We build bread slice denesters, the machines that lay slices on a sandwich line. Each lane needs a pneumatic needle gripper that picks one slice from above, carries it and lets it go.

1. It must hold a slice of up to 80 g. Slices are 8 mm thick or more, and the points must never come out of the far side.
2. It must handle 60 slices a minute, two shifts a day.
3. The machine presses the gripper on the bread with up to 100 N. Now and then it lands on a bare steel table with the air on. The needles should survive that.
4. It hangs from our carrier by four M6 screws, put in from above on a 57 mm square. The carrier is two parallel rails, with 40 mm open between them.
5. Lanes are close together: 100 x 100 mm at most in plan, 55 mm below the carrier and 110 mm in overall height. Mass is 0.9 kg at most.
6. Air comes at 4.1 bar from a 5/2 valve on the machine, and may rise to 6 bar if the regulator fails. There are two 4 mm tubes. One is plain and the other ends in an M5 male fitting.
7. The speed at which the needles enter must be adjustable at the gripper.
8. At rest, the points must sit at least 1.5 mm back from the surface that touches the bread.
9. No grease near food. The surface that touches the bread must come off for washing with hand tools. Needles must be replaceable without any setting.
10. We need 300 a year, at a middle price: it should last, but it is not a showpiece. Our shop does stainless sheet work and machining. We can pay for one simple forming tool, not a set, and our fitters have no time for adjusting each gripper.

The designer's answer:

## What the bread and the machine ask

An 80 g slice weighs 0.8 N, so lifting is easy. The difficulty is holding soft crumb without tearing it or piercing an 8 mm slice. I aim for 5 to 6 mm of depth, with the needles hooking sideways under the crumb.

I allow 2 N to push one needle into bread, an estimate to be tested. The other loads are 100 N on the contact face, and a landing on steel at 6 bar.

## Getting a hook into 8 mm of crumb

Two rows of curved needles swing out through a perforated plate and spread apart. When they swing back, the plate strips the slice off.

| Choice | Taken | Alternative | Why it loses |
|---|---|---|---|
| Needle path | Arcs about two pivots | Straight needles on slanted slides | Needs long dry guides close to the crumbs; pivots need only four short bushes |
| Drive | One cylinder for both rows | One cylinder per row | Two throttles to match, or one row enters first and drags the slice |
| Coupling | Grooved spool and forks | Two pinned links | More pinned joints to wear, and the rod must be kept from turning |
| Stroke | 15 mm | 10 or 20 mm | 10 mm reaches only 3.4 mm deep; 20 mm drives the spool's screw head into the plate |
| Bore | 16 mm | 12 mm, 6 mm rod | Return torque 0.52 N m against 0.49 needed, with nothing left for friction |

The pivots lie 36.5 mm either side of the centre and 19 mm above the contact face. The needles follow a 27 mm radius and cross the face about 17 mm from the centre. Nine needles at 10 mm pitch make a row.

The fork noses sit 32 mm from the pivots. As the rod moves 15 mm, they go from 11 mm above pivot height to 4 mm below it. The arms therefore swing from 20.1° up to 7.2° down, 27.3° in all. The points go from 2.2 mm above the face to 5.4 mm below it, and end about 8 mm further out than where the needles cross the face.

## Is 16 mm of bore enough?

- Needed per arm: 9 x 2 N x 27 mm = 0.49 N m.
- Out, at 4.1 bar: 83 N / 2 x 30 mm = 1.25 N m, at the raised end where the lever is shortest.
- Back: 62 N / 2 x 30 mm = 0.93 N m.

The weaker direction keeps a factor of 1.9 before friction.

## A coupling that runs dry

The spool is acetal, so the steel noses run on it without grease. It turns on a shoulder screw whose shoulder seats on the rod, which leaves the plastic unclamped. Each fork has two prongs astride the 8 mm neck. The 7 mm noses have 0.2 mm of play in the groove and slide about 2 mm along its flanges. The prongs taper at 24°, more than the 20.1° tilt, so only the noses touch.

At 6 bar a prong takes 30 N, or 60 N if one arm takes the whole thrust. Its narrowest section is 3 x 2.44 mm, 6.5 mm from the nose centre: 60 x 6.5 / (3 x 2.44² / 6) = about 131 MPa, below the 200 MPa or so at which annealed 304 yields.

## Needles that need no setting

Eighteen separate wires would mean eighteen settings. I cut each row as a comb from 1 mm sheet. The comb sits on two dowels in its arm, and its dowel holes are reamed true to the needles. This is where the one forming tool goes.

A landing on steel sets the material. At 6 bar an arm pushes with about 100 N at the points as they reach the face. If three needles share it, each takes 33.5 N at 7.3 mm from its 2 x 1 mm root: 33.5 x 7.3 / 0.333 = about 730 MPa. Annealed 304 would bend, so the combs are hardened 420.

On a flat table the needles do share. With steel's modulus of 200,000 MPa, a needle 14 mm long gives 7.3² x 14 / (3 x 200,000 x 0.167) = 0.0075 mm per newton. One that stands 0.2 mm proud therefore takes 27 N more than each of its neighbours: (100 - 27) / 9 + 27 = 35 N, or about 770 MPa. If its row takes the whole thrust, 200 N at the points, that becomes 46 N and about 1,010 MPa, still below the 1,300 MPa or so at which hardened 420 yields. These sums are static: the blow of the landing comes on top and is still to be worked out.

The needles clear the 5 mm holes by more than 0.7 mm all the way.

## A frame that sets itself

The cylinder is 53 mm long, so it stands on top of the plate, in the carrier's opening. That leaves 48 mm below the carrier.

Two end plates hang under the top plate and carry the pivots. They are centred 80 mm apart, in the same planes as the outermost needles, so each is an open bridge with room for those needles to swing. Two hollow pegs on each enter reamed holes in the top plate. They fix the spacing and give each arm 0.25 mm of end play at each end, with nothing to adjust.

The perforated plate, or stripper, is a folded trough with four screwed tabs. If the tabs share 100 N evenly, each takes 25 N at 15.5 mm. On its 16 x 1 mm section that is roughly 25 x 15.5 / 2.67 = 145 MPa at the upper fold.

## Pieces and how they are made

| Piece | Count | Material | Process | What it asks of the shape |
|---|---|---|---|---|
| Top plate | 1 | 304, 2 mm | Laser, two bends, peg holes reamed after welding | Constant thickness, 2 mm bend radius |
| Boss | 4 | 304 | Turned, welded in, then tapped | Spigot, and a lip for the torch to melt |
| End plate | 2 | 304, 6 mm | Laser, then top edge and pegs milled | Pegs and their threads in one set-up |
| Arm | 2 | 304 | Milled flat bar | All holes square to its faces |
| Fork | 2 | 304 | Milled | Prongs open to the cutter |
| Needle comb | 2 | 420, 1 mm | Laser, one stroke of a form die, hardened, ground | Both folds and the arc open in one direction |
| Spool | 1 | Acetal | Turned | Round throughout |
| Stripper | 1 | 304, 1 mm | Laser, four bends, polished | Straight folds |

At 300 a year only the comb repays a die.

## Air and bought parts

The cylinder is a standard double-acting compact type with elastic cushions. An elbow flow control on the rod-side port takes the plain 4 mm tube. It meters the exhaust as the needles go out, and so sets their entry speed. The upper M5 port takes the machine's own fitting. On the machine the elbow is turned up so that its tube clears the carrier.

Pivot pins, dowels, flanged plastic bushes and M4 screws are bought. There are no cables.

## Building and washing

1. Weld and finish the top plate, then screw the cylinder on from below.
2. On the bench, fit pins, dowels, comb and fork to each arm, and press the bushes into the end plates.
3. In a nest, bring both forks into the spool's groove and slide the end plates over the pins.
4. Lift this cradle up to the top plate and fit four screws.
5. Fasten the spool to the rod from below, then fit the stripper and the flow control.

For washing, four screws free the stripper. Each side has one slotted and one hexagon screw. Three more free a comb, and their heads pass between the needle points on a straight driver.

## Check against the brief

| Need | Verdict |
|---|---|
| 1. 80 g, 8 mm slices | Depth met in an unpressed slice: 5.4 mm, up to 5.5 mm with play. Depth in a slice that the gripper squashes, and grip in soft crumb, to be tested |
| 2. 60 a minute, two shifts | Rate met: in a 1 s cycle, 15 mm at 150 mm/s takes 0.1 s on the way out, and the unthrottled return takes less. Life to be tested |
| 3. 100 N; landing on steel | To be tested, with landings on flat steel. Estimates: 145 MPa in the tabs if they share evenly; 770 MPa in a needle that stands 0.2 mm proud, or 1,010 MPa if its row takes the whole thrust. Not met if a needle lands alone, as on a table's edge, which it would not survive |
| 4. Carrier | Met: M6 on a 57 mm square; cylinder and flow control fit between the rails if these run along the needle rows and the elbow is turned up |
| 5. Size and mass | Met: 90 x 89 mm over the screw heads, 48 mm below the carrier and 95.5 mm high, or 53.4 and 100.9 mm with the needles out. Mass is about 0.67 kg, 0.50 made and 0.17 bought, within the 0.76 kg specified |
| 6. Air | Met: one 4 mm push-in, one M5 port, parts rated for 10 bar |
| 7. Entry speed | Met: four turns of the flow control's knob take the exhaust from open to shut |
| 8. Points at rest | Met while air holds the needles back: 2.2 mm, 2.0 mm with play. Not met with the air off |
| 9. Food and washing | Washing and needle change met: four screws, dowelled combs. Pivots and coupling run dry; the lubricant inside the bought cylinder is still to be checked |
| 10. Volume, price and shop | 300 a year with one form die: met. Fitters still set the throttle and turn the elbow; nothing else is adjusted. Price not costed |

The trade-offs, of which the first and last stay open:

- The return stroke is not throttled. I estimate 0.04 to 0.07 J at its end, against the 0.1 J that the cushions take. The return spring called for below adds to that, so this needs a test with the spring fitted.
- Nothing on the gripper reports the arms' position.
- One comb hole in each arm stays empty, and it and the spring washers can hold crumbs. Before release a fourth screw must fill the hole, and closed washers under patch-locked screws must replace the split ones.

Two weak points also hold up release:

- A needle that lands alone, as on a table's edge, would see about 2,200 MPa, or 4,400 MPa if the other row touches nothing, and bend or break, perhaps into the bread; combs must be inspected after such a hit. That doesn't cure it: a thicker needle root, or a link between fork and arm that yields first, must be designed to keep a lone needle below 1,300 MPa. So that the needles share a landing on flat steel, I have each comb's points ground in line within 0.2 mm after hardening; such a landing is still to be tested at 6 bar.
- Only air pressure holds the arms: with the air off they can sink, or stay out after a stop, and bare the points to whoever washes the gripper. A return spring, which the model that follows lacks and whose room is still to be found, must draw them back from full stroke against weight and seal friction, at some cost to the 1.25 N m on the way out, and be tested with the air off. Once the stripper is off the points are bare all the same, so washing takes cut-resistant gloves.

design.py (build123d, millimetres) builds the pieces and their assembly, and ends with product, the parts list, where each made piece names the folder of its shop programs. Its other words: bodies: what moves as one, the first standing still; joins: how the copies of a body hold; joints: a tree, each at 0 in the pose drawn; holds_by: the pair that keeps a setting, or hand, or load; stops: copies that meet at the end of a range; loops: pins that close a linkage; order: each copy with the way it comes from, and how far; show: about six seconds of the product at work; stands: false if it is held, hung or bolted down; mounted: what a wall, door or bench holds; along: threaded on before the wire is fixed; part_of: the larger machine; yearly: how many are made in a year; spec: the ratings, loads, sizes and flows of such a product; drives: what moves each axis; tools: tool points with their payload. Part 1 of 2:

FILE: design.py
"""Pneumatic needle hand of a bread slice denester: one air cylinder swings two combs of curved needles through a stripper plate."""
from math import asin, cos, degrees, radians, sin, tan

from build123d import *


# Fasteners
M3, M4, M5, M6 = 3, 4, 5, 6
PITCH = {M3: 0.5, M4: 0.7, M5: 0.8, M6: 1}
M4_CLEAR, M4_CLOSE = 4.5, 4.3
PAN_D, PAN_H, PAN_SLOT = 8, 2.4, 1.2  # ISO 1580 M4
HEX_AF, HEX_H = 7, 2.8  # ISO 4017 M4
WASHER_ID, WASHER_OD, WASHER_T, WASHER_GAP = 4.1, 7.6, 0.9, 0.6  # DIN 127 B, M4
TAB_SCREW_L, TOP_SCREW_L, CYL_SCREW_L, DRIVE_SCREW_L, COMB_SCREW_L = 6, 8, 10, 20, 8
SHOULDER_D, SHOULDER_L, SHOULDER_THREAD_L, SHOULDER_NECK_D, SHOULDER_NECK_L = 5, 14, 8, 3, 2  # shoulder screw M4
SHOULDER_HEAD_D, SHOULDER_HEAD_H, SHOULDER_KEY, SHOULDER_KEY_L = 9, 4, 2.5, 2
TAP_PAST, DRILL_PAST = 1.5, 2  # thread beyond a screw's tip, drilled hole beyond the thread
DRILL_POINT = 118
LEAD_IN, ROUNDING = 0.3, 0.5  # chamfer of mouths and pin ends; edges of the bought parts

# Top plate
TOP_Z = 42.5  # above the contact face
LENGTH, TOP_W, TOP_T, TOP_FLANGE, TOP_BEND_R = 90, 86, 2, 10, 2
ROD_HOLE_D = 13
TOP_SCREW_Y = 28.5
PEG_HOLE_D = 5.8  # reamed H7 after welding, under the top screws' heads

# Bosses: M6 on a 57 square, to the carrier
BOSS_XY = 28.5
BOSS_D, BOSS_H, BOSS_EDGE = 12, 5.5, 0.3
BOSS_LIP, BOSS_LIP_LAND = 0.7, 0.2
BOSS_HOLE_D, BOSS_SPIGOT_D = 9, 8.8

# End plates and pivots
END_X, END_T, END_CHAMFER = 40, 6, 2.2
END_TOP_Z = TOP_Z - TOP_T
PIVOT_Y, PIVOT_Z, LOBE_R = 36.5, 19, 4
END_HALF = PIVOT_Y + LOBE_R
BRIDGE_H, BRIDGE_R, BRIDGE_SLOPE = 8.2, 8, 45
BUSH_OD, BUSH_L, BUSH_FLANGE_D, BUSH_FLANGE_T, BUSH_CH = 4.5, 5, 7.5, 0.75, 0.5  # seat 4.5 H7
BUSH_GRIP, PIVOT_PLAY = 0.05, 0.05  # as sold, outside and bore are both over by the grip; pressed in, the bore closes to 3 E10 and leaves the play
PEG_PLAY, PEG_H, PEG_BORE = 0.1, 1.6, 4.2  # two hollow pegs on the milled top edge locate each end plate
PEG_D = PEG_HOLE_D - PEG_PLAY
PIN_D, PIN_L, PIN_END_R = 3, 16, 1.2  # h9, knurled at one end; seat 3 H7
PIN_DEPTH, PIN_PILOT, KNURL_D, KNURL_L, KNURL_TEETH = 9.5, 1, 3.2, 7, 12
PIN_DRILL_D, PIN_DRILL_PAST = 2.8, 0.5
PIN_SEAT_L = PIN_DEPTH - LEAD_IN + (PIN_D - PIN_DRILL_D) / 2

# Stripper
STRIP_T, STRIP_BEND_R, STRIP_SLOPE = 1, 1.5, 45
FACE_HALF = 26
STRIP_HALF = END_HALF + STRIP_T
KNEE_Z = (STRIP_HALF - FACE_HALF) * tan(radians(STRIP_SLOPE))
SLOPE_L = KNEE_Z / sin(radians(STRIP_SLOPE))
TAB_TOP_Z, TAB_CHAMFER, TAB_SCREW_Z = 29, 3, 24.5
WINDOW_HALF, WINDOW_DROP, WINDOW_ARCH = 29, 2.5, 6  # drop and arch run down the slope from the knee
NEEDLES, NEEDLE_PITCH, ROW_Y, NEEDLE_HOLE_D = 9, 10, 17, 5
NEEDLE_XS = [(i - (NEEDLES - 1) / 2) * NEEDLE_PITCH for i in range(NEEDLES)]
TOP_TAP, TAB_TAP = TOP_SCREW_L - TOP_T + TAP_PAST, TAB_SCREW_L - STRIP_T + TAP_PAST  # threads in the end plates

# Arm, about its pivot: X along it, Y toward the piston rod, Z square to the bar
END_PLAY = 0.25  # at each end, given by the pegs
ARM_HALF = END_X - END_T / 2 - BUSH_FLANGE_T - END_PLAY
ARM_T, ARM_REACH, ARM_CHAMFER = 6, 22.5, 1.2
NOTCH_HALF, NOTCH_Y = 15, 2.8
FORK_SCREW_X = 10.5
COMB_SCREW_Y = 12  # M4 screws, whose heads pass 1 mm clear of the needles' points on a straight driver
COMB_OUTER_X, COMB_INNER_X = 25, 5  # each midway between two needles
COMB_SCREW_XS = (-COMB_OUTER_X, COMB_INNER_X, COMB_OUTER_X)
COMB_HOLE_XS = (-COMB_INNER_X, *COMB_SCREW_XS)  # either inner hole takes the middle screw, so one arm and one comb serve both sides
COMB_SCREWS = len(COMB_SCREW_XS)
DOWEL_D, DOWEL_L, DOWEL_X, DOWEL_SEAT_D, DOWEL_HOLE_D = 3, 8, 17.5, 2.98, 3.1  # two ISO 2338 pins, pressed flush into the arm, locate the comb, whose holes are reamed true to its needles

# Forks, in the arm's coordinates
FORK_HALF, FORK_SEAT_Y, FORK_PLAY = 14, 17, 0.1
FORK_FACE_Y = ARM_REACH  # flush with the arm, the block swings 1.8 clear of the spool's rims
PRONG_IN, PRONG_OUT, FORK_LEAD_IN = 5, 8, 0.6
LEVER, NOSE_D, PRONG_TAPER, PRONG_ROOT_R = 32, 7, 24, 3  # the taper exceeds the tilt, so only the noses touch the spool

# Needle comb, in hardened blade steel, in the arm's coordinates
COMB_T, COMB_BEND_R, COMB_BACK_Y, COMB_CHAMFER = 1, 1.5, 6, 4.5
COMB_SEAT_HALF, COMB_FLARE_L = 38.5, 5  # between its folds the sheet widens from the seat to the outer needles
COMB_FOLD, COMB_LEAD = 60, 2.4  # first fold; from the second fold's corner to the needle arc
NEEDLE_R, NEEDLE_FROM, NEEDLE_ROOT, NEEDLE_NECK, NEEDLE_TO = 27, 28, 29, 52, 59  # an arc about the pivot: angles of its start, and of the needles' roots, necks and points
NEEDLE_ROOT_W, NEEDLE_NECK_W, NEEDLE_TIP_W, GULLET_R = 2, 1.4, 0.5, 1  # 0.7 or more clear of the stripper's holes all the way
BEVEL, BEVEL_LAND = 20, 0.2
COMB_HALF = NEEDLE_XS[-1] + NEEDLE_ROOT_W / 2

# Cylinder ADVU-16-15-P-A, from its front face: M4 on an 18 square, M5 ports, M4 in the rod
BORE, STROKE, CYL_W, CYL_L, CAP_L, CYL_CORNER_R = 16, 15, 29, 53, 12, 5.5
CYL_HOLES, PORT_Z, PORT_DEPTH, PORT_SPOT_D, PORT_SPOT_DEPTH = 18, 8, 4.8, 8, 0.3
LAND_W, LAND_STEP, SEAM = 9.5, 0.6, 0.15
SLOT_MOUTH, SLOT_W, SLOT_LIP, SLOT_DEPTH, SLOT_R = 5.3, 6.5, 1.2, 4.7, 0.3
CAP_SCREW_D, CAP_SCREW_H, CAP_SCREW_SEAT_D, CAP_SCREW_SEAT_H, CORNER_OPEN = 8.8, 5.4, 9.4, 5.5, 7
SPLINES, SPLINE_OD, SPLINE_ID, SPLINE_DEPTH = 16, 7, 6, 2.5
CAP_SCREW_L, CAP_SCREW_BORE_L, CAP_SCREW_HOLE_D = 14, 13.5, 6.2
CENTRING_D, CENTRING_DEPTH = 6, 4
ROD_D, ROD_OUT, ROD_AF, ROD_FLAT_L, ROD_THREAD_L = 8, 4.5, 7, 4, 10
SPIGOT_L, CAP_SEAL_CORD, DUCT_D, DUCT_R = 2.5, 1, 1.5, 6.1
ROD_BUSH_OD, ROD_BUSH_Z, ROD_SEAL_OD, ROD_SEAL_Z, ROD_SEAL_L, ROD_MOUTH_D = 10, 5, 12.5, 0.8, 3.4, 9.2
ROD_SEAL_H, ROD_SEAL_LIP = 3.1, 0.2
PISTON_D, PISTON_SEAL_CORD, PISTON_SEAL_Z = 15.8, 2, 2.3
MAGNET_ID, MAGNET_OD, MAGNET_L, MAGNET_Z = 11.6, 15.2, 2.4, 4.7
CUSHION_OD, CUSHION_L, CUSHION_PROUD = 10.4, 1.5, 0.5
SQUEEZE, GROOVE_WIDTH, RUNNING_PLAY = 0.18, 1.25, 0.05  # O-ring grooves, as shares of the cord; play of the cap spigots and the rod bush, in mm
BARREL_L = CYL_L - 2 * CAP_L
BARREL_TAP = CAP_SCREW_L + CAP_SCREW_SEAT_H - CAP_L + TAP_PAST
PISTON_L = BARREL_L - 2 * SPIGOT_L - STROKE - 2 * CUSHION_PROUD
PISTON_Z = CAP_L + SPIGOT_L + CUSHION_PROUD + STROKE

# Spool, from the rod's end face: food-grade acetal, on which the forks run dry
SPOOL_D, GROOVE_W, GROOVE_DROP, SPOOL_EDGE = 24, 7.2, 8, 0.3
SPOOL_NECK_D, SPOOL_HUB_D, SPOOL_PLAY = 8, 12, 0.1  # the screw's shoulder seats on the rod and leaves the plastic unclamped
SPOOL_ROOT_R = 1.5  # where the flanges, which stop the arms at every stroke, join the neck
SPOOL_L, SPOOL_BORE = SHOULDER_L - SPOOL_PLAY, SHOULDER_D + SPOOL_PLAY
SPOOL_FLANGE = SPOOL_L - GROOVE_DROP - GROOVE_W / 2
ROD_END_Z = TOP_Z - ROD_OUT
NOSE_Z = ROD_END_Z - GROOVE_DROP
ARM_RAISED = degrees(asin((NOSE_Z - PIVOT_Z) / LEVER))
ARM_SWING = ARM_RAISED - degrees(asin((NOSE_Z - STROKE - PIVOT_Z) / LEVER))

# Flow control, M5 to 4 mm tube, from its seat on the port
VALVE_THREAD_L, VALVE_FLANGE_D, VALVE_FLANGE_L, GASKET_T = 3.5, 7.8, 2.2, 0.8
VALVE_BODY_D, VALVE_BODY_L, VALVE_HEX_AF, VALVE_HEX_L = 9.6, 11.8, 8, 2.6
VALVE_HEX_Z = VALVE_FLANGE_L + VALVE_BODY_L
ELBOW_Z, ELBOW_D, ELBOW_L, ELBOW_DROOP = 9.3, 9.2, 18.5, 4
ELBOW_NECK_D, ELBOW_NECK_L, ELBOW_FLARE_L, TUBE_DEPTH = 7.5, 5.5, 3, 12
TUBE_D, COLLAR_D, COLLAR_T, COLLAR_GAP, COLLAR_MOUTH_D = 4, 8.8, 1.3, 0.7, 5.2
LOCK_NUT_AF, LOCK_NUT_L, LOCK_NUT_Z = 7, 2.2, 20.4
KNOB_D, KNOB_L, KNOB_EDGE_R, KNOB_RIBS, KNOB_FLUTE_R, KNOB_BORE = 5.2, 3.6, 0.8, 14, 0.3, 2.95
KNOB_Z = LOCK_NUT_Z + LOCK_NUT_L
VALVE_STEM_D, VALVE_ORIFICE_D, VALVE_ROOM_D, VALVE_SEAT_Z, THROTTLE_TIP_Z = 6.5, 2, 4.2, 6, 6.5
VALVE_ROOM_TOP, SLEEVE_D, SLEEVE_L, THROTTLE_TIP_D, THROTTLE_CONE_L = 11, 5.6, 5, 1, 3
GALLERY_D, GALLERY_L = 7.5, 3  # a ring groove in the body joins the stud's cross hole to the elbow at any swivel
THROTTLE_LIFT = THROTTLE_TIP_Z - VALVE_SEAT_Z + THROTTLE_CONE_L * (VALVE_ORIFICE_D - THROTTLE_TIP_D) / (M3 - THROTTLE_TIP_D)
THROTTLE_SHUT = 360 * THROTTLE_LIFT / PITCH[M3]
LOCK_TIGHT = 360 * (LOCK_NUT_Z - VALVE_HEX_Z - VALVE_HEX_L) / PITCH[M3]

UP = (Align.CENTER, Align.CENTER, Align.MIN)
DOWN = (Align.CENTER, Align.CENTER, Align.MAX)


def polar(radius, angle):
    return Vector(radius * cos(radians(angle)), radius * sin(radians(angle)))


def grid(x, y):
    return [(-x, -y), (x, -y), (x, y), (-x, y)]


def drill_point(d):
    return d / 2 / tan(radians(DRILL_POINT / 2))


def tapped_hole(d, depth):
    """Cutter for a blind thread below z = 0: the thread, the tap drill's run-on and its point."""
    core, drilled = (d - PITCH[d]) / 2, depth + DRILL_PAST
    with BuildPart(mode=Mode.PRIVATE) as cutter:
        with BuildSketch(Plane.XZ):
            Polygon((0, 0), (0, -drilled - drill_point(2 * core)), (core, -drilled), (core, -depth), (d / 2, -depth), (d / 2, 0), align=None)
        revolve(axis=Axis.Z)
    return cutter.part


def make_top_plate():
    with BuildPart() as plate:
        with BuildSketch(Plane.YZ) as section:
            Rectangle(TOP_W, TOP_FLANGE, align=(Align.CENTER, Align.MAX))
            fillet(section.vertices().group_by(Axis.Y)[-1], TOP_BEND_R + TOP_T)
            with Locations((0, -TOP_T)):
                RectangleRounded(TOP_W - 2 * TOP_T, 2 * TOP_FLANGE, TOP_BEND_R, align=(Align.CENTER, Align.MAX), mode=Mode.SUBTRACT)
        extrude(amount=LENGTH / 2, both=True)
        Hole(ROD_HOLE_D / 2)
        with Locations(*grid(CYL_HOLES / 2, CYL_HOLES / 2)):
            Hole(M4_CLEAR / 2)
        with Locations(*[Plane((x, y, -TOP_T), z_dir=(0, 0, -1)) for x, y in grid(END_X, TOP_SCREW_Y)]):
            CounterSinkHole(PEG_HOLE_D / 2, PEG_HOLE_D / 2 + LEAD_IN, counter_sink_angle=90)
        with Locations(*grid(BOSS_XY, BOSS_XY)):
            Hole(BOSS_HOLE_D / 2)
    return plate.part


def make_boss():
    r, lip, spigot = BOSS_D / 2, BOSS_D / 2 + BOSS_LIP, BOSS_SPIGOT_D / 2
    with BuildPart() as boss:
        with BuildSketch(Plane.XZ):
            Polygon((0, -TOP_T), (spigot, -TOP_T), (spigot, 0), (lip, 0), (lip, BOSS_LIP_LAND), (r, BOSS_LIP_LAND + BOSS_LIP), (r, BOSS_H - BOSS_EDGE), (r - BOSS_EDGE, BOSS_H), (0, BOSS_H), align=None)
        revolve(axis=Axis.Z)
        with Locations((0, 0, BOSS_H)):
            CounterSinkHole(M6 / 2, M6 / 2 + LEAD_IN, counter_sink_angle=90)
    return boss.part


def end_plate_outline():
    """The bridge, flat: X across the hand, Y up from the line of the pivots."""
    top = END_TOP_Z - PIVOT_Z
    heel = Vector(PIVOT_Y, 0) + polar(LOBE_R, 270 - BRIDGE_SLOPE)
    haunch = Vector(heel.X - (top - BRIDGE_H - heel.Y) / tan(radians(BRIDGE_SLOPE)), top - BRIDGE_H)
    with BuildSketch(mode=Mode.PRIVATE) as outline:
        with BuildLine():
            Polyline((0, top), (END_HALF - END_CHAMFER, top), (END_HALF, top - END_CHAMFER), (END_HALF, 0))
            ThreePointArc((END_HALF, 0), (PIVOT_Y, -LOBE_R), heel)
            FilletPolyline(heel, haunch, (0, haunch.Y), radius=BRIDGE_R)
            mirror(about=Plane.YZ)
        make_face()
    return outline.sketch


def make_end_plate():
    """Flat, with its inner face up."""
    with BuildPart() as plate:
        extrude(end_plate_outline(), amount=END_T / 2, both=True)
        with Locations(*[Plane((x, 0, z), z_dir=(0, 0, z)) for x, z in grid(PIVOT_Y, END_T / 2)]):
            CounterSinkHole(BUSH_OD / 2, BUSH_OD / 2 + LEAD_IN, counter_sink_angle=90)
        for side in (-1, 1):
            with Locations(Plane((side * TOP_SCREW_Y, END_TOP_Z - PIVOT_Z, 0), z_dir=(0, 1, 0))):
                Cylinder(PEG_D / 2, PEG_H, align=UP)
                chamfer(plate.edges(Select.LAST).sort_by(Axis.Y)[-1], LEAD_IN)
                Cylinder(PEG_BORE / 2, PEG_H, align=UP, mode=Mode.SUBTRACT)
                add(tapped_hole(M4, TOP_TAP), mode=Mode.SUBTRACT)
            with Locations(Plane((side * END_HALF, TAB_SCREW_Z - PIVOT_Z, 0), z_dir=(side, 0, 0))):
                add(tapped_hole(M4, TAB_TAP), mode=Mode.SUBTRACT)
    return plate.part


def make_stripper():
    with BuildPart() as stripper:
        with BuildSketch(Plane.YZ):
            with BuildLine():
                FilletPolyline((-STRIP_HALF, TAB_TOP_Z), (-STRIP_HALF, KNEE_Z), (-FACE_HALF, 0), (FACE_HALF, 0), (STRIP_HALF, KNEE_Z), (STRIP_HALF, TAB_TOP_Z), radius=STRIP_BEND_R + STRIP_T)
                offset(amount=STRIP_T, side=Side.LEFT)
            make_face()
        extrude(amount=LENGTH / 2, both=True)
        for side in (-1, 1):  # arched windows between the tabs
            with BuildSketch(Plane((0, side * STRIP_HALF, KNEE_Z), x_dir=(side, 0, 0), z_dir=(0, -side * sin(radians(STRIP_SLOPE)), cos(radians(STRIP_SLOPE))))):
                with BuildLine():
                    ThreePointArc((-WINDOW_HALF, -WINDOW_DROP), (0, -WINDOW_DROP - WINDOW_ARCH), (WINDOW_HALF, -WINDOW_DROP))
                    Polyline((WINDOW_HALF, -WINDOW_DROP), (WINDOW_HALF, TAB_TOP_Z), (-WINDOW_HALF, TAB_TOP_Z), (-WINDOW_HALF, -WINDOW_DROP))
                make_face()
            extrude(amount=TAB_TOP_Z - KNEE_Z, both=True, mode=Mode.SUBTRACT)
        chamfer(stripper.edges().filter_by(Axis.Y).group_by(Axis.Z)[-1], TAB_CHAMFER)
        with Locations(*[Plane((x, 0, TAB_SCREW_Z), z_dir=(0, 1, 0)) for x in (-END_X, END_X)]):
            Hole(M4_CLOSE / 2)
        with GridLocations(NEEDLE_PITCH, 2 * ROW_Y, NEEDLES, 2):
            Hole(NEEDLE_HOLE_D / 2)
    return stripper.part


def make_arm():
    half_t = ARM_T / 2
    with BuildPart() as arm:
        with BuildSketch(Plane.YZ):
            with BuildLine():
                Polyline((0, -half_t), (ARM_REACH, -half_t), (ARM_REACH, half_t - ARM_CHAMFER), (ARM_REACH - ARM_CHAMFER, half_t), (0, half_t))
                ThreePointArc((0, half_t), (-half_t, 0), (0, -half_t))
            make_face()
        extrude(amount=ARM_HALF, both=True)
        with BuildSketch():
            with Locations((0, NOTCH_Y)):  # notch for the heads of the fork's screws
                Rectangle(2 * NOTCH_HALF, ARM_REACH, align=(Align.CENTER, Align.MAX))
            with Locations((0, FORK_SEAT_Y)):  # pocket that locates the fork
                Rectangle(2 * FORK_HALF + FORK_PLAY, ARM_REACH, align=(Align.CENTER, Align.MIN))
        extrude(amount=ARM_T, both=True, mode=Mode.SUBTRACT)
        with Locations(*[Plane((x, NOTCH_Y, 0), z_dir=(0, -1, 0)) for x in (-FORK_SCREW_X, FORK_SCREW_X)]):
            Hole(M4_CLOSE / 2)
        with Locations(*[(x, COMB_SCREW_Y) for x in COMB_HOLE_XS]):
            Hole(M4 / 2)
        with Locations(*[Plane((x, COMB_SCREW_Y, -half_t), z_dir=(0, 0, -1)) for x in (-DOWEL_X, DOWEL_X)]):
            CounterSinkHole(DOWEL_SEAT_D / 2, DOWEL_D / 2 + LEAD_IN, counter_sink_angle=90)
        for side in (-1, 1):  # seats of the pivot pins, which stop where the reaming ends
            with Locations(Plane((side * ARM_HALF, 0, 0), z_dir=(side, 0, 0))):
                CounterSinkHole(PIN_D / 2, PIN_D / 2 + LEAD_IN, PIN_SEAT_L, counter_sink_angle=90)
                Hole(PIN_DRILL_D / 2, PIN_SEAT_L + PIN_DRILL_PAST)
                with Locations(Pos(0, 0, -PIN_SEAT_L - PIN_DRILL_PAST) * Rot(180, 0, 0)):
                    Cone(PIN_DRILL_D / 2, 0, drill_point(PIN_DRILL_D), align=UP, mode=Mode.SUBTRACT)
    return arm.part


def prong_points():
    """Upper flank of a prong as (Y, Z): where its root radius leaves the block, meets the taper, and the taper meets the nose."""
    up = polar(1, 90 + PRONG_TAPER)
    nose = Vector(LEVER, 0) + up * (NOSE_D / 2)
    centre_y = FORK_FACE_Y + PRONG_ROOT_R
    waist = nose - polar((nose.X - centre_y + PRONG_ROOT_R * up.X) / cos(radians(PRONG_TAPER)), PRONG_TAPER)
    return Vector(FORK_FACE_Y, waist.Y + PRONG_ROOT_R * up.Y), waist, nose


def make_fork():
    root, waist, nose = prong_points()
    with BuildPart() as fork:
        with BuildSketch(Plane.YZ.offset(PRONG_IN)):
            with BuildLine():
                Line((FORK_FACE_Y, 0), root)
                RadiusArc(root, waist, -PRONG_ROOT_R)
                Line(waist, nose)
                RadiusArc(nose, (LEVER + NOSE_D / 2, 0), NOSE_D / 2)
                mirror(about=Plane.XZ)
            make_face()
            with Locations((FORK_FACE_Y, ARM_T / 2), (FORK_FACE_Y, -ARM_T)):  # the root radii run out flush with the block
                Rectangle(PRONG_ROOT_R, ARM_T / 2, align=Align.MIN, mode=Mode.SUBTRACT)
        extrude(amount=PRONG_OUT - PRONG_IN)
        mirror(about=Plane.YZ)
        with Locations((0, FORK_SEAT_Y)):
            Box(2 * FORK_HALF, FORK_FACE_Y - FORK_SEAT_Y, ARM_T, align=(Align.CENTER, Align.MIN, Align.CENTER))
        chamfer(fork.edges().filter_by(Axis.Z).group_by(Axis.Y)[0], FORK_LEAD_IN)
        with Locations(*[Plane((x, FORK_SEAT_Y, 0), z_dir=(0, -1, 0)) for x in (-FORK_SCREW_X, FORK_SCREW_X)]):
            Hole(M4 / 2)
    return fork.part


def comb_line():
    """Middle of the comb's sheet as (Y, Z): back edge, the corners of the two folds, start of the needle arc."""
    level = -(ARM_T + COMB_T) / 2
    start = polar(NEEDLE_R, -NEEDLE_FROM)
    second = start + polar(COMB_LEAD, 90 - NEEDLE_FROM)
    first = Vector(second.X - (level - second.Y) / tan(radians(COMB_FOLD)), level)
    return Vector(COMB_BACK_Y, level), first, second, start


def make_needle_comb():
    back, first, second, _ = comb_line()
    slope = Plane(Pos(0, (first.X + second.X) / 2, (first.Y + second.Y) / 2) * Rot(-COMB_FOLD, 0, 0))
    root, neck, end = polar(NEEDLE_R, NEEDLE_ROOT).Y, polar(NEEDLE_R, NEEDLE_NECK).Y, polar(NEEDLE_R - COMB_T / 2, NEEDLE_TO).Y
    with BuildPart() as comb:
        with BuildSketch(Plane.YZ):
            with BuildLine():
                FilletPolyline(*comb_line(), radius=COMB_BEND_R + COMB_T / 2)
                CenterArc((0, 0), NEEDLE_R, -NEEDLE_FROM, NEEDLE_FROM - NEEDLE_TO)
            trace(line_width=COMB_T)
        extrude(amount=COMB_HALF, both=True)
        with BuildSketch(slope):  # the flare
            Polygon((COMB_SEAT_HALF, -COMB_FLARE_L), (COMB_HALF, -COMB_FLARE_L), (COMB_HALF, COMB_FLARE_L / 2), (COMB_SEAT_HALF, -COMB_FLARE_L / 2), align=None)
            mirror(about=Plane.YZ)
        extrude(amount=2 * COMB_T, both=True, mode=Mode.SUBTRACT)
        with BuildSketch(Plane.XY.offset(back.Y)):  # the seat's sides and its holes
            with Locations((COMB_SEAT_HALF, back.X), (-COMB_HALF, back.X)):
                Rectangle(COMB_HALF - COMB_SEAT_HALF, first.X - back.X, align=Align.MIN)
            with Locations(*[(x, COMB_SCREW_Y) for x in COMB_HOLE_XS]):
                Circle(M4_CLEAR / 2)
            with Locations((-DOWEL_X, COMB_SCREW_Y), (DOWEL_X, COMB_SCREW_Y)):
                Circle(DOWEL_HOLE_D / 2)
        extrude(amount=2 * COMB_T, both=True, mode=Mode.SUBTRACT)
        chamfer(comb.edges().filter_by(Axis.Z).group_by(Axis.Y)[0], COMB_CHAMFER)
        with BuildSketch(Plane.XY.rotated((-90, 0, 0))) as gaps:  # between the needles, and beside the outer ones; their edges run along Y
            flank = [(NEEDLE_ROOT_W, root), (NEEDLE_NECK_W, neck), (NEEDLE_TIP_W, end), (NEEDLE_TIP_W, end + COMB_T)]
            with GridLocations(NEEDLE_PITCH, 0, NEEDLES + 1, 1):
                Polygon(*[((NEEDLE_PITCH - w) / 2, y) for w, y in flank], *[((w - NEEDLE_PITCH) / 2, y) for w, y in flank[::-1]], align=None)
            fillet([v for v in gaps.vertices().group_by(Axis.Y)[0] if abs(v.X) < NEEDLE_XS[-1]], GULLET_R)
        extrude(amount=NEEDLE_R, mode=Mode.SUBTRACT)
        tip = Plane.XY.rotated((-90 - NEEDLE_TO, 0, 0)).offset(NEEDLE_R - COMB_T / 2 + BEVEL_LAND)
        split(bisect_by=tip.rotated((-BEVEL, 0, 0)), keep=Keep.BOTTOM)  # ground points
    return comb.part


def make_spool():
    groove_top, groove_bottom = -GROOVE_DROP + GROOVE_W / 2, -GROOVE_DROP - GROOVE_W / 2
    with BuildPart() as spool:
        with Locations((0, 0, groove_top), (0, 0, -SPOOL_L)):
            Cylinder(SPOOL_D / 2, SPOOL_FLANGE, align=UP)
        chamfer(spool.edges().filter_by(GeomType.CIRCLE), SPOOL_EDGE)
        with Locations((0, 0, groove_bottom)):
            Cylinder(SPOOL_NECK_D / 2, GROOVE_W, align=UP)
        fillet(spool.edges().filter_by(GeomType.CIRCLE).group_by(SortBy.RADIUS)[0], SPOOL_ROOT_R)
        Cylinder(SPOOL_HUB_D / 2, -groove_top - SPOOL_FLANGE, align=DOWN)
        chamfer(spool.edges().sort_by(Axis.Z)[-1], SPOOL_EDGE)
        with Locations(Plane((0, 0, -SPOOL_L), z_dir=(0, 0, -1))):
            CounterSinkHole(SPOOL_BORE / 2, SPOOL_BORE / 2 + LEAD_IN, counter_sink_angle=90)
    return spool.part


# Bought: the cylinder


def cylinder_profile():
    """The extrusion: a port land toward -X, and sensor grooves in the other three sides."""
    with BuildSketch(mode=Mode.PRIVATE) as profile:
        with Locations((LAND_STEP / 2, 0)):
            RectangleRounded(CYL_W - LAND_STEP, CYL_W, CYL_CORNER_R)
        Rectangle(CYL_W / 2, LAND_W, align=(Align.MAX, Align.CENTER))
        with PolarLocations(CYL_W / 2, 3, start_angle=-90, angular_range=270):
            Rectangle(SLOT_DEPTH, SLOT_MOUTH, mode=Mode.SUBTRACT)
            with Locations((-SLOT_LIP, 0)):
                RectangleRounded(SLOT_DEPTH - SLOT_LIP, SLOT_W, SLOT_R, align=(Align.MAX, Align.CENTER), mode=Mode.SUBTRACT)
    return profile.sketch


def make_cylinder_barrel():
    with BuildPart() as barrel:
        extrude(cylinder_profile(), amount=BARREL_L)
        chamfer([e for f in barrel.faces().filter_by(Axis.Z) for e in f.edges()], SEAM)
        Hole(BORE / 2)
        with Locations(*[(x, y, z) for x, y in grid(CYL_HOLES / 2, CYL_HOLES / 2) for z in (0, BARREL_L)]):
            Cylinder(M6 / 2, 2 * BARREL_TAP, mode=Mode.SUBTRACT)
    return barrel.part


def cylinder_cap():
    """What both caps share: outer face on z = 0, spigot above."""
    groove = CAP_SEAL_CORD * (1 - SQUEEZE)
    with BuildPart(mode=Mode.PRIVATE) as cap:
        extrude(cylinder_profile(), amount=CAP_L)
        with Locations((0, 0, CAP_L)):
            Cylinder((BORE - RUNNING_PLAY) / 2, SPIGOT_L, align=UP)
        with BuildSketch(Plane.XZ):
            with Locations((BORE / 2, CAP_L + SPIGOT_L / 2)):
                Rectangle(2 * groove, CAP_SEAL_CORD * GROOVE_WIDTH)
        revolve(axis=Axis.Z, mode=Mode.SUBTRACT)
        with BuildSketch():  # seats of the cap screws, open to the corners
            with GridLocations(CYL_HOLES, CYL_HOLES, 2, 2):
                Circle(CAP_SCREW_SEAT_D / 2)
            with GridLocations(2 * CORNER_OPEN + CYL_W / 2, 2 * CORNER_OPEN + CYL_W / 2, 2, 2):
                Rectangle(CYL_W / 2, CYL_W / 2)
        extrude(amount=CAP_SCREW_SEAT_H, mode=Mode.SUBTRACT)
        with GridLocations(CYL_HOLES, CYL_HOLES, 2, 2):
            Hole(CAP_SCREW_HOLE_D / 2)
        with Locations(Plane((-CYL_W / 2, 0, PORT_Z), z_dir=(-1, 0, 0))):
            CounterBoreHole(M5 / 2, PORT_SPOT_D / 2, PORT_SPOT_DEPTH, PORT_DEPTH)
            Hole(DUCT_D / 2, CYL_W / 2 - DUCT_R)
            with Locations((0, 0, -PORT_SPOT_DEPTH)):
                Cone(M5 / 2, M5 / 2 + LEAD_IN, LEAD_IN, align=DOWN, mode=Mode.SUBTRACT)
        with Locations((-DUCT_R, 0, PORT_Z - DUCT_D / 2)):
            Cylinder(DUCT_D / 2, CAP_L, align=UP, mode=Mode.SUBTRACT)
    return cap.part


def make_cylinder_front_cap():
    with BuildPart() as cap:
        add(cylinder_cap())
        Hole(ROD_MOUTH_D / 2)
        with Locations((0, 0, ROD_SEAL_Z)):
            Cylinder(ROD_SEAL_OD / 2, ROD_SEAL_L, align=UP, mode=Mode.SUBTRACT)
        with Locations((0, 0, ROD_BUSH_Z)):
            Cylinder(ROD_BUSH_OD / 2, CAP_L, align=UP, mode=Mode.SUBTRACT)
    return cap.part


def make_cylinder_rear_cap():
    with BuildPart() as cap:
        add(cylinder_cap())
        with Locations(Rot(180, 0, 0)):
            CounterSinkHole(CENTRING_D / 2, CENTRING_D / 2 + LEAD_IN, CENTRING_DEPTH, counter_sink_angle=90)
    return cap.part


def make_cylinder_cap_screw():
    with BuildPart() as screw:
        Cylinder(CAP_SCREW_D / 2, CAP_SCREW_H, align=UP)
        fillet(screw.edges().sort_by(Axis.Z)[-1], ROUNDING)
        Cylinder(M6 / 2, CAP_SCREW_L, align=DOWN)
        with BuildSketch(Plane.XY.offset(CAP_SCREW_H)):
            Polygon(*[polar((SPLINE_ID if i % 2 else SPLINE_OD) / 2, i * 180 / SPLINES) for i in range(2 * SPLINES)], align=None)
        extrude(amount=-SPLINE_DEPTH, mode=Mode.SUBTRACT)
        with Locations((0, 0, CAP_SCREW_H)):
            Hole(M4 / 2, CAP_SCREW_BORE_L)
    return screw.part


def ring(bore, outside, length):
    with BuildPart(mode=Mode.PRIVATE) as part:
        Cylinder(outside / 2, length, align=UP)
        Hole(bore / 2)
    return part.part


def o_ring(cord):
    """A ring in a groove that faces the cylinder's bore."""
    with BuildPart(mode=Mode.PRIVATE) as part:
        Torus((BORE - cord * (1 - SQUEEZE)) / 2, cord / 2)
    return part.part


def make_cap_seal():
    return o_ring(CAP_SEAL_CORD)


def make_piston_seal():
    return o_ring(PISTON_SEAL_CORD)


def make_rod_bush():
    return ring(ROD_D + RUNNING_PLAY, ROD_BUSH_OD, CAP_L + SPIGOT_L - ROD_BUSH_Z)


def make_piston_magnet():
    return ring(MAGNET_ID, MAGNET_OD, MAGNET_L)


def make_cushion():
    return ring(ROD_D, CUSHION_OD, CUSHION_L)


def make_rod_seal():
    inner, outer, lip, top = ROD_D / 2, ROD_SEAL_OD / 2, ROD_SEAL_LIP, ROD_SEAL_H
    with BuildPart() as seal:
        with BuildSketch(Plane.XZ):
            Polygon((inner, 0), (outer, 0), (outer + lip, top), (outer - 3 * lip, top), ((inner + outer) / 2, top / 2), (inner + 3 * lip, top), (inner - lip, top), align=None)
        revolve(axis=Axis.Z)
    return seal.part


def make_piston():
    with BuildPart() as piston:
        Cylinder(PISTON_D / 2, PISTON_L, align=UP)
        Hole(M5 / 2)
        with BuildSketch(Plane.XZ):
            with Locations((BORE / 2, PISTON_SEAL_Z)):
                Rectangle(2 * PISTON_SEAL_CORD * (1 - SQUEEZE), PISTON_SEAL_CORD * GROOVE_WIDTH)
            with Locations((MAGNET_ID / 2, MAGNET_Z)):
                Rectangle(BORE, MAGNET_L, align=Align.MIN)
            with Locations((ROD_D / 2, -CUSHION_PROUD), (ROD_D / 2, PISTON_L + CUSHION_PROUD - CUSHION_L)):
                Rectangle((CUSHION_OD - ROD_D) / 2, CUSHION_L, align=Align.MIN)
        revolve(axis=Axis.Z, mode=Mode.SUBTRACT)
    return piston.part


def make_piston_rod():
    with BuildPart() as rod:
        Cylinder(ROD_D / 2, ROD_OUT + PISTON_Z, align=UP)
        chamfer(rod.edges().sort_by(Axis.Z)[0], LEAD_IN)
        Cylinder(M5 / 2, ROD_OUT + PISTON_Z + PISTON_L, align=UP)
        with GridLocations(0, ROD_AF + ROD_D, 1, 2):
            Box(ROD_D, ROD_D, ROD_FLAT_L, align=UP, mode=Mode.SUBTRACT)
        Hole(M4 / 2, ROD_THREAD_L)
    return rod.part


# Bought: the flow control, without its O-rings, non-return seal and tube claw


def make_valve_stud():
    with BuildPart() as stud:
        with Locations((0, 0, GASKET_T)):
            Cylinder(M5 / 2, VALVE_THREAD_L + GASKET_T, align=DOWN)
            Cylinder(VALVE_FLANGE_D / 2, VALVE_FLANGE_L - GASKET_T, align=UP)
            Cylinder(VALVE_STEM_D / 2, VALVE_HEX_Z - GASKET_T, align=UP)
        with BuildSketch(Plane.XY.offset(VALVE_HEX_Z)):
            RegularPolygon(VALVE_HEX_AF / 2, 6, major_radius=False, rotation=30)
        extrude(amount=VALVE_HEX_L)
        Hole(VALVE_ORIFICE_D / 2)
        with Locations((0, 0, VALVE_SEAT_Z)):
            Cylinder(VALVE_ROOM_D / 2, VALVE_ROOM_TOP - VALVE_SEAT_Z, align=UP, mode=Mode.SUBTRACT)
            Cylinder(M3 / 2, VALVE_HEX_Z, align=UP, mode=Mode.SUBTRACT)
        with Locations(Plane.YZ.shift_origin((0, 0, ELBOW_Z))):
            Cylinder(VALVE_ORIFICE_D / 2, VALVE_STEM_D, align=UP, mode=Mode.SUBTRACT)
    return stud.part


def make_valve_gasket():
    return ring(M5, VALVE_FLANGE_D, GASKET_T)


def make_valve_body():
    with BuildPart() as body:
        with BuildSketch(Plane.XY.offset(ELBOW_Z)):
            Polygon((0, 0), (ELBOW_L, 0), (ELBOW_L, ELBOW_D / 2), (ELBOW_NECK_L + ELBOW_FLARE_L, ELBOW_D / 2), (ELBOW_NECK_L, ELBOW_NECK_D / 2), (0, ELBOW_NECK_D / 2), align=None)
        revolve(axis=Axis((0, 0, ELBOW_Z), (1, 0, 0)))
        with Locations((0, 0, VALVE_FLANGE_L)):
            Cylinder(VALVE_BODY_D / 2, VALVE_BODY_L, align=UP)
        Hole(VALVE_STEM_D / 2)
        with Locations((0, 0, ELBOW_Z)):
            Cylinder(GALLERY_D / 2, GALLERY_L, mode=Mode.SUBTRACT)
        with Locations(Plane((ELBOW_L, 0, ELBOW_Z), z_dir=(1, 0, 0))):
            CounterBoreHole(TUBE_D / 2, SLEEVE_D / 2, SLEEVE_L, TUBE_DEPTH)
            Hole(VALVE_ORIFICE_D / 2, ELBOW_L)
    return body.part


def make_valve_collar():
    with BuildPart() as collar:
        with Locations((0, 0, COLLAR_GAP)):
            Cylinder(COLLAR_D / 2, COLLAR_T, align=UP)
            fillet(collar.edges().sort_by(Axis.Z)[-1], ROUNDING)
            Cylinder(SLEEVE_D / 2, SLEEVE_L, align=DOWN)
        with Locations((0, 0, COLLAR_GAP + COLLAR_T)):
            CounterSinkHole(TUBE_D / 2, COLLAR_MOUTH_D / 2, counter_sink_angle=90)
    return collar.part


def make_valve_needle():
    with BuildPart() as needle:
        with Locations((0, 0, THROTTLE_TIP_Z)):
            Cone(THROTTLE_TIP_D / 2, M3 / 2, THROTTLE_CONE_L, align=UP)
        with Locations((0, 0, THROTTLE_TIP_Z + THROTTLE_CONE_L)):
            Cylinder(M3 / 2, KNOB_Z + KNOB_L / 2 - THROTTLE_TIP_Z - THROTTLE_CONE_L, align=UP)
    return needle.part


def make_valve_lock_nut():
    with BuildPart() as nut:
        with BuildSketch():
            RegularPolygon(LOCK_NUT_AF / 2, 6, major_radius=False, rotation=30)
        extrude(amount=LOCK_NUT_L)
        Hole(M3 / 2)
    return nut.part


def make_valve_knob():
    with BuildPart() as knob:
        Cylinder(KNOB_D / 2, KNOB_L, align=UP)
        fillet(knob.edges().sort_by(Axis.Z)[-1], KNOB_EDGE_R)
        with PolarLocations(KNOB_D / 2, KNOB_RIBS):
            Hole(KNOB_FLUTE_R)
        Hole(KNOB_BORE / 2, KNOB_L / 2)
    return knob.part


# Bought: standard parts


def pan_screw(length):
    with BuildPart(mode=Mode.PRIVATE) as screw:
        Cylinder(PAN_D / 2, PAN_H, align=UP)
        fillet(screw.edges().sort_by(Axis.Z)[-1], PAN_H / 2)
        Cylinder(M4 / 2, length, align=DOWN)
        chamfer(screw.edges().sort_by(Axis.Z)[0], 0.6 * PITCH[M4])
        with Locations((0, 0, PAN_H)):
            Box(PAN_D, PAN_SLOT, PAN_H, mode=Mode.SUBTRACT)
    return screw.part


def make_tab_screw():
    return pan_screw(TAB_SCREW_L)


def make_top_screw():
    return pan_screw(TOP_SCREW_L)


def make_cylinder_screw():
    return pan_screw(CYL_SCREW_L)


def make_drive_screw():
    return pan_screw(DRIVE_SCREW_L)


def make_comb_screw():
    return pan_screw(COMB_SCREW_L)


def make_tab_bolt():
    with BuildPart() as bolt:
        with BuildSketch():
            RegularPolygon(HEX_AF / 2, 6, major_radius=False)
        extrude(amount=HEX_H)
        Cone(HEX_AF / 2 + HEX_H * tan(radians(60)), HEX_AF / 2, HEX_H, align=UP, mode=Mode.INTERSECT)
        Cylinder(M4 / 2, TAB_SCREW_L, align=DOWN)
        chamfer(bolt.edges().sort_by(Axis.Z)[0], 0.6 * PITCH[M4])
    return bolt.part


def make_spool_screw():
    """The shoulder's end on z = 0, the thread below."""
    with BuildPart() as screw:
        Cylinder(SHOULDER_D / 2, SHOULDER_L, align=UP)
        Cylinder(SHOULDER_NECK_D / 2, SHOULDER_NECK_L, align=DOWN)
        with Locations((0, 0, -SHOULDER_NECK_L)):
            Cylinder(M4 / 2, SHOULDER_THREAD_L - SHOULDER_NECK_L, align=DOWN)
        chamfer(screw.edges().sort_by(Axis.Z)[0], 0.6 * PITCH[M4])
        with Locations((0, 0, SHOULDER_L)):
            Cylinder(SHOULDER_HEAD_D / 2, SHOULDER_HEAD_H, align=UP)
        chamfer(screw.edges().sort_by(Axis.Z)[-1], LEAD_IN)
        with BuildSketch(Plane.XY.offset(SHOULDER_L + SHOULDER_HEAD_H)):
            RegularPolygon(SHOULDER_KEY / 2, 6, major_radius=False)
        extrude(amount=-SHOULDER_KEY_L, mode=Mode.SUBTRACT)
    return screw.part


def make_comb_dowel():
    with BuildPart() as dowel:
        Cylinder(DOWEL_D / 2, DOWEL_L, align=UP)
        chamfer(dowel.edges().filter_by(GeomType.CIRCLE), LEAD_IN)
    return dowel.part


def make_spring_washer():
    with BuildPart() as washer:
        add(ring(WASHER_ID, WASHER_OD, WASHER_T))
        Box(WASHER_OD, WASHER_GAP, 2 * WASHER_T, align=(Align.MIN, Align.CENTER, Align.CENTER), mode=Mode.SUBTRACT)
    return washer.part


def make_pivot_pin():
    with BuildPart() as pin:
        Cylinder(PIN_D / 2, PIN_L, align=UP)
        chamfer(pin.edges().sort_by(Axis.Z)[0], LEAD_IN)
        fillet(pin.edges().sort_by(Axis.Z)[-1], PIN_END_R)
        with BuildSketch(Plane.XY.offset(PIN_PILOT)):  # straight knurl
            Circle(KNURL_D / 2)
            with PolarLocations(KNURL_D / 2, KNURL_TEETH):
                Circle(KNURL_D - PIN_D, mode=Mode.SUBTRACT)
        extrude(amount=KNURL_L)
    return pin.part


def make_pivot_bush():
    with BuildPart() as bush:
        Cylinder((BUSH_OD + BUSH_GRIP) / 2, BUSH_L - BUSH_FLANGE_T, align=DOWN)
        chamfer(bush.edges().sort_by(Axis.Z)[0], BUSH_CH * tan(radians(30)))
        Cylinder(BUSH_FLANGE_D / 2, BUSH_FLANGE_T, align=UP)
        with Locations((0, 0, BUSH_FLANGE_T)):
            CounterSinkHole((PIN_D + PIVOT_PLAY + BUSH_GRIP) / 2, PIN_D / 2 + LEAD_IN, counter_sink_angle=90)
    return bush.part


# Places
HALF_TURN, FLIP = Rot(0, 0, 180), Rot(180, 0, 0)
FRONT_ARM = Pos(0, -PIVOT_Y, PIVOT_Z) * Rot(ARM_RAISED, 0, 0)
ARMS = [FRONT_ARM, HALF_TURN * FRONT_ARM]
LEFT_END = Plane.YZ.location * Pos(0, PIVOT_Z, -END_X)
ENDS = [LEFT_END, HALF_TURN * LEFT_END]
FRONT_CAP = Pos(0, 0, TOP_Z)
REAR_CAP = Pos(0, 0, TOP_Z + CYL_L) * FLIP
CAPS = [FRONT_CAP, REAR_CAP]
PISTON = Pos(0, 0, TOP_Z + PISTON_Z)
VALVE = Plane((PORT_SPOT_DEPTH - CYL_W / 2, 0, TOP_Z + PORT_Z), x_dir=(0, -1, 0), z_dir=(-1, 0, 0)).location * Rot(0, 0, -ELBOW_DROOP)
COLLAR = VALVE * Pos(ELBOW_L, 0, ELBOW_Z) * Rot(0, 90, 0)
TOP_SLOT_ANGLES, FORK_SLOT_ANGLES, TAB_SLOT_ANGLE, TAB_HEX_ANGLE, UNDER_SLOT_ANGLE = (25, 20, 50, 15), (135, 100), 105, 10, 70  # where the heads come tight


def on_tab(turn, x, angle):
    return turn * Pos(x, -STRIP_HALF, TAB_SCREW_Z) * Rot(90, 0, angle)

if __name__ == "__main__":
    boss, end_plate, arm, fork, comb, dowel = make_boss(), make_end_plate(), make_arm(), make_fork(), make_needle_comb(), make_comb_dowel()
    pin, bush, washer, cap_screw, cap_seal, cushion = make_pivot_pin(), make_pivot_bush(), make_spring_washer(), make_cylinder_cap_screw(), make_cap_seal(), make_cushion()
    top_screw, tab_screw, tab_bolt, cylinder_screw, drive_screw, comb_screw = make_top_screw(), make_tab_screw(), make_tab_bolt(), make_cylinder_screw(), make_drive_screw(), make_comb_screw()
    cylinder_holes = grid(CYL_HOLES / 2, CYL_HOLES / 2)
    under_comb = [at * Pos(hand * x, COMB_SCREW_Y, -ARM_T / 2 - COMB_T) * FLIP for at, hand in zip(ARMS, (1, -1)) for x in COMB_SCREW_XS]
    assembly = Compound(children=[
        Pos(0, 0, TOP_Z) * make_top_plate(),  # Top plate-1
        *[Pos(x, y, TOP_Z) * boss for x, y in grid(BOSS_XY, BOSS_XY)],  # Boss
        *[at * end_plate for at in ENDS],  # End plate
        *[at * Pos(y, 0, END_T / 2) * bush for at in ENDS for y in (-PIVOT_Y, PIVOT_Y)],  # Pivot bush
        *[Pos(x, y, TOP_Z) * Rot(0, 0, a) * top_screw for (x, y), a in zip(grid(END_X, TOP_SCREW_Y), TOP_SLOT_ANGLES)],  # Top screw
        Location() * make_stripper(),  # Stripper-1
        *[on_tab(turn, -END_X, TAB_SLOT_ANGLE) * tab_screw for turn in (Rot(), HALF_TURN)],  # Tab screw
        *[on_tab(turn, END_X, TAB_HEX_ANGLE) * tab_bolt for turn in (Rot(), HALF_TURN)],  # Tab bolt
        *[at * arm for at in ARMS],  # Arm
        *[at * Rot(0, side * 90, 0) * Pos(0, 0, ARM_HALF - PIN_DEPTH) * pin for at in ARMS for side in (-1, 1)],  # Pivot pin
        *[at * fork for at in ARMS],  # Fork
        *[at * Pos(x, NOTCH_Y, 0) * Rot(90, 0, a) * drive_screw for at in ARMS for x, a in zip((-FORK_SCREW_X, FORK_SCREW_X), FORK_SLOT_ANGLES)],  # Drive screw
        *[at * Pos(x, COMB_SCREW_Y, ARM_T / 2 - DOWEL_L) * dowel for at in ARMS for x in (-DOWEL_X, DOWEL_X)],  # Comb dowel
        *[at * comb for at in ARMS],  # Needle comb
        *[at * washer for at in under_comb],  # Spring washer
        *[at * Pos(0, 0, WASHER_T) * Rot(0, 0, UNDER_SLOT_ANGLE) * comb_screw for at in under_comb],  # Comb screw
        Pos(0, 0, ROD_END_Z) * make_spool(),  # Spool-1
        Pos(0, 0, ROD_END_Z) * FLIP * make_spool_screw(),  # Spool screw-1
        *[Pos(x, y, END_TOP_Z) * FLIP * Rot(0, 0, UNDER_SLOT_ANGLE) * cylinder_screw for x, y in cylinder_holes],  # Cylinder screw
        FRONT_CAP * Pos(0, 0, CAP_L) * make_cylinder_barrel(),  # Cylinder barrel-1
        FRONT_CAP * make_cylinder_front_cap(),  # Cylinder front cap-1
        REAR_CAP * make_cylinder_rear_cap(),  # Cylinder rear cap-1
        *[at * Pos(x, y, CAP_SCREW_SEAT_H) * FLIP * cap_screw for at in CAPS for x, y in cylinder_holes],  # Cylinder cap screw
        *[at * Pos(0, 0, CAP_L + SPIGOT_L / 2) * cap_seal for at in CAPS],  # Cap seal
        FRONT_CAP * Pos(0, 0, ROD_BUSH_Z) * make_rod_bush(),  # Rod bush-1
        FRONT_CAP * Pos(0, 0, ROD_SEAL_Z) * make_rod_seal(),  # Rod seal-1
        Pos(0, 0, ROD_END_Z) * make_piston_rod(),  # Piston rod-1
        PISTON * make_piston(),  # Piston-1
        PISTON * Pos(0, 0, PISTON_SEAL_Z) * make_piston_seal(),  # Piston seal-1
        PISTON * Pos(0, 0, MAGNET_Z) * make_piston_magnet(),  # Piston magnet-1
        *[PISTON * Pos(0, 0, z) * cushion for z in (-CUSHION_PROUD, PISTON_L + CUSHION_PROUD - CUSHION_L)],  # Cushion
        VALVE * make_valve_stud(),  # Valve stud-1
        VALVE * make_valve_gasket(),  # Valve gasket-1
        VALVE * make_valve_body(),  # Valve body-1
        COLLAR * make_valve_collar(),  # Valve collar-1
        VALVE * make_valve_needle(),  # Valve needle-1
        VALVE * Pos(0, 0, LOCK_NUT_Z) * make_valve_lock_nut(),  # Valve lock nut-1
        VALVE * Pos(0, 0, KNOB_Z) * make_valve_knob(),  # Valve knob-1
    ])


ARM_BARS, COMBS = ["Arm-1", "Arm-2"], ["Needle comb-1", "Needle comb-2"]


def copies(name, *numbers):
    return [f"{name}-{n}" for n in numbers]


def thread(d, start, end, male=False):
    return {"male": male, "d": d, "pitch": PITCH[d], "from": list(start), "to": list(end)}


def made(folder, finish="stainless steel", material="stainless steel 304"):
    return {"folder": folder, "material": material, "finish": finish}


def bought(unit, material, finish, grams, *threads):
    return {"bought": unit, "material": material, "finish": finish, "grams": grams, **({"threads": list(threads)} if threads else {})}


def fastener(d, length, grams, kind="slotted pan head screw ISO 1580", lock="locking patch DIN 267-28"):
    return bought(f"{kind} M{d}x{length} with {lock}, A2 stainless", "stainless steel", "stainless steel", grams, thread(d, (0, 0, 0), (0, 0, -length), male=True))


def point(at, x=0, y=0, z=0):
    return [round(v, 4) for v in (at * Pos(x, y, z)).position]


def arm_copies(i):
    return [ARM_BARS[i], f"Fork-{i + 1}", COMBS[i], *[f"{name}-{i * count + k + 1}" for name, count in (("Pivot pin", 2), ("Comb dowel", 2), ("Drive screw", 2), ("Spring washer", COMB_SCREWS), ("Comb screw", COMB_SCREWS)) for k in range(count)]]


def arm_steps(i):
    at, along = ARMS[i], lambda *way: point(Rot(*ARMS[i].orientation), *way)
    screws = range(i * COMB_SCREWS + 1, (i + 1) * COMB_SCREWS + 1)
    return [{"put": [ARM_BARS[i]]},
            {"put": [f"Pivot pin-{2 * i + 1}"], "from": along(-1, 0, 0), "travel": 15},
            {"put": [f"Pivot pin-{2 * i + 2}"], "from": along(1, 0, 0), "travel": 15},
            {"put": copies("Comb dowel", 2 * i + 1, 2 * i + 2), "from": along(0, 0, -1), "travel": 15},
            {"put": [COMBS[i]], "from": along(0, 0, -1), "travel": 15},
            *[{"put": [f"Comb screw-{n}", f"Spring washer-{n}"], "from": along(0, 0, -1), "travel": 30} for n in screws],
            {"put": [f"Fork-{i + 1}"], "from": along(0, 1, 0), "travel": 15},  # it rests on the comb's seat, which keeps it flush with the arm's underside
            {"put": copies("Drive screw", 2 * i + 1, 2 * i + 2), "from": along(0, -1, 0), "travel": 30}]


THRUST, PEAK_THRUST = 83, 121
NEEDLE_FORCE, FACE_FORCE = 2, 100  # N to push one needle through the crumb, and with which the host may press the face on a loaf; both estimated
CYLINDER = "double-acting compact air cylinder ADVU-16-15-P-A, bore 16, stroke 15, 10 bar"
SEMS = fastener(M4, COMB_SCREW_L, 1.4, lock="captive spring lock washer")
FLOW_CONTROL = "elbow flow control valve M5, 4 mm push-in, meter-out, 10 bar"
PORT = thread(M5, (PORT_SPOT_DEPTH - CYL_W / 2, 0, PORT_Z), (PORT_DEPTH - CYL_W / 2, 0, PORT_Z))
HOUSING = ["Cylinder barrel-1", "Cylinder front cap-1", "Cylinder rear cap-1", *copies("Cylinder cap screw", *range(1, 9)), *copies("Cap seal", 1, 2), "Rod bush-1", "Rod seal-1"]
PLUNGER = ["Piston rod-1", "Piston-1", "Piston seal-1", "Piston magnet-1", *copies("Cushion", 1, 2)]
ELBOW, THROTTLE = ["Valve body-1", "Valve collar-1"], ["Valve needle-1", "Valve knob-1"]

product = {
    "name": "Pneumatic needle hand for a bread denester",
    "yearly": 300,
    "part_of": "bread slice denester",
    "stands": False,
    "mounted": copies("Boss", 1, 2, 3, 4),
    "pieces": {
        "Top plate": made("top_plate"),
        "Boss": made("boss"),
        "End plate": made("end_plate"),
        "Stripper": made("stripper", "polished stainless steel"),
        "Arm": made("arm"),
        "Fork": made("fork"),
        "Needle comb": made("needle_comb", "polished stainless steel", "stainless steel 420"),
        "Spool": made("spool", "dark grey plastic", "acetal (POM)"),
        "Spool screw": bought(f"shoulder screw {SHOULDER_D} x {SHOULDER_L}, M4, with locking patch DIN 267-28, A2 stainless", "stainless steel", "stainless steel", 4.7, thread(M4, (0, 0, -SHOULDER_NECK_L), (0, 0, -SHOULDER_THREAD_L), male=True)),
        "Comb dowel": bought(f"ISO2338 {DOWEL_D}x{DOWEL_L}", "stainless steel", "stainless steel", 0.4),
        "Pivot pin": bought(f"knurled dowel pin {PIN_D} h9 x {PIN_L}, straight knurl {KNURL_D} x {KNURL_L}, A2 stainless", "stainless steel", "stainless steel", 0.9),
        "Pivot bush": bought("flanged plain bush 3 x 4.5 x 5, flange 7.5, food-grade plastic", "acetal (POM)", "black plastic", 0.09),
        "Spring washer": bought(SEMS["bought"], "stainless steel", "stainless steel", 0.2),
        "Tab bolt": fastener(M4, TAB_SCREW_L, 1.4, "hexagon head screw ISO 4017"),
        "Tab screw": fastener(M4, TAB_SCREW_L, 1.2),
        "Top screw": fastener(M4, TOP_SCREW_L, 1.4),
        "Cylinder screw": fastener(M4, CYL_SCREW_L, 1.6),
        "Drive screw": fastener(M4, DRIVE_SCREW_L, 2.3),
        "Comb screw": SEMS,
        "Cylinder barrel": bought(CYLINDER, "aluminium", "aluminium", 31, *[thread(M6, (x, y, a), (x, y, b)) for x, y in grid(CYL_HOLES / 2, CYL_HOLES / 2) for a, b in ((0, BARREL_TAP), (BARREL_L, BARREL_L - BARREL_TAP))]),
        "Cylinder front cap": bought(CYLINDER, "aluminium", "aluminium", 14, PORT),
        "Cylinder rear cap": bought(CYLINDER, "aluminium", "aluminium", 17, PORT),
        "Cylinder cap screw": bought(CYLINDER, "stainless steel", "stainless steel", 4, thread(M6, (0, 0, 0), (0, 0, -CAP_SCREW_L), male=True), thread(M4, (0, 0, CAP_SCREW_H - SPLINE_DEPTH), (0, 0, CAP_SCREW_H - CAP_SCREW_BORE_L))),
        "Cap seal": bought(CYLINDER, "rubber NBR", "black rubber", 0.05),
        "Rod bush": bought(CYLINDER, "bronze", "bronze", 2.2),
        "Rod seal": bought(CYLINDER, "TPU", "#1f7a4d rubber", 0.25),
        "Piston rod": bought(CYLINDER, "stainless steel", "stainless steel", 13.7, thread(M4, (0, 0, 0), (0, 0, ROD_THREAD_L)), thread(M5, (0, 0, ROD_OUT + PISTON_Z), (0, 0, ROD_OUT + PISTON_Z + PISTON_L), male=True)),
        "Piston": bought(CYLINDER, "aluminium", "aluminium", 2.5, thread(M5, (0, 0, 0), (0, 0, PISTON_L))),
        "Piston seal": bought(CYLINDER, "rubber NBR", "black rubber", 0.2),
        "Piston magnet": bought(CYLINDER, "ferrite", "dark grey plastic", 0.9),
        "Cushion": bought(CYLINDER, "TPU", "#d8c48a rubber", 0.06),
        "Valve stud": bought(FLOW_CONTROL, "brass", "nickel", 4, thread(M5, (0, 0, 0), (0, 0, -VALVE_THREAD_L), male=True), thread(M3, (0, 0, VALVE_HEX_Z + VALVE_HEX_L), (0, 0, VALVE_ROOM_TOP))),
        "Valve gasket": bought(FLOW_CONTROL, "pa6", "black plastic", 0.03),
        "Valve body": bought(FLOW_CONTROL, "pbt", "#e6e6da plastic", 1.4),
        "Valve collar": bought(FLOW_CONTROL, "pom", "#e2e2cc plastic", 0.2),
        "Valve needle": bought(FLOW_CONTROL, "brass", "nickel", 1, thread(M3, (0, 0, KNOB_Z), (0, 0, THROTTLE_TIP_Z + THROTTLE_CONE_L), male=True)),
        "Valve lock nut": bought(FLOW_CONTROL, "brass", "nickel", 0.6, thread(M3, (0, 0, 0), (0, 0, LOCK_NUT_L))),
        "Valve knob": bought(FLOW_CONTROL, "pom", "#e6e6da plastic", 0.1),
    },
    "bodies": {"frame": ["Top plate-1"], "piston": [*PLUNGER, "Spool-1", "Spool screw-1"], "front arm": arm_copies(0), "rear arm": arm_copies(1), "valve elbow": ELBOW, "throttle needle": THROTTLE, "lock nut": ["Valve lock nut-1"]},
    "joins": [
        *[[boss_copy, "Top plate-1", "weld"] for boss_copy in copies("Boss", 1, 2, 3, 4)],  # TIG all round, above and below, so that no crevice stays open
        *[[f"Pivot bush-{k + 1}", f"End plate-{k // 2 + 1}", "press"] for k in range(4)],  # the flange is caught between plate and arm
        *[[f"{pin_name}-{k + 1}", ARM_BARS[k // 2], "press"] for pin_name in ("Pivot pin", "Comb dowel") for k in range(4)],
        *[[cushion_copy, "Piston-1", "press"] for cushion_copy in copies("Cushion", 1, 2)],  # as sold
        ["Valve knob-1", "Valve needle-1", "press"],
    ],
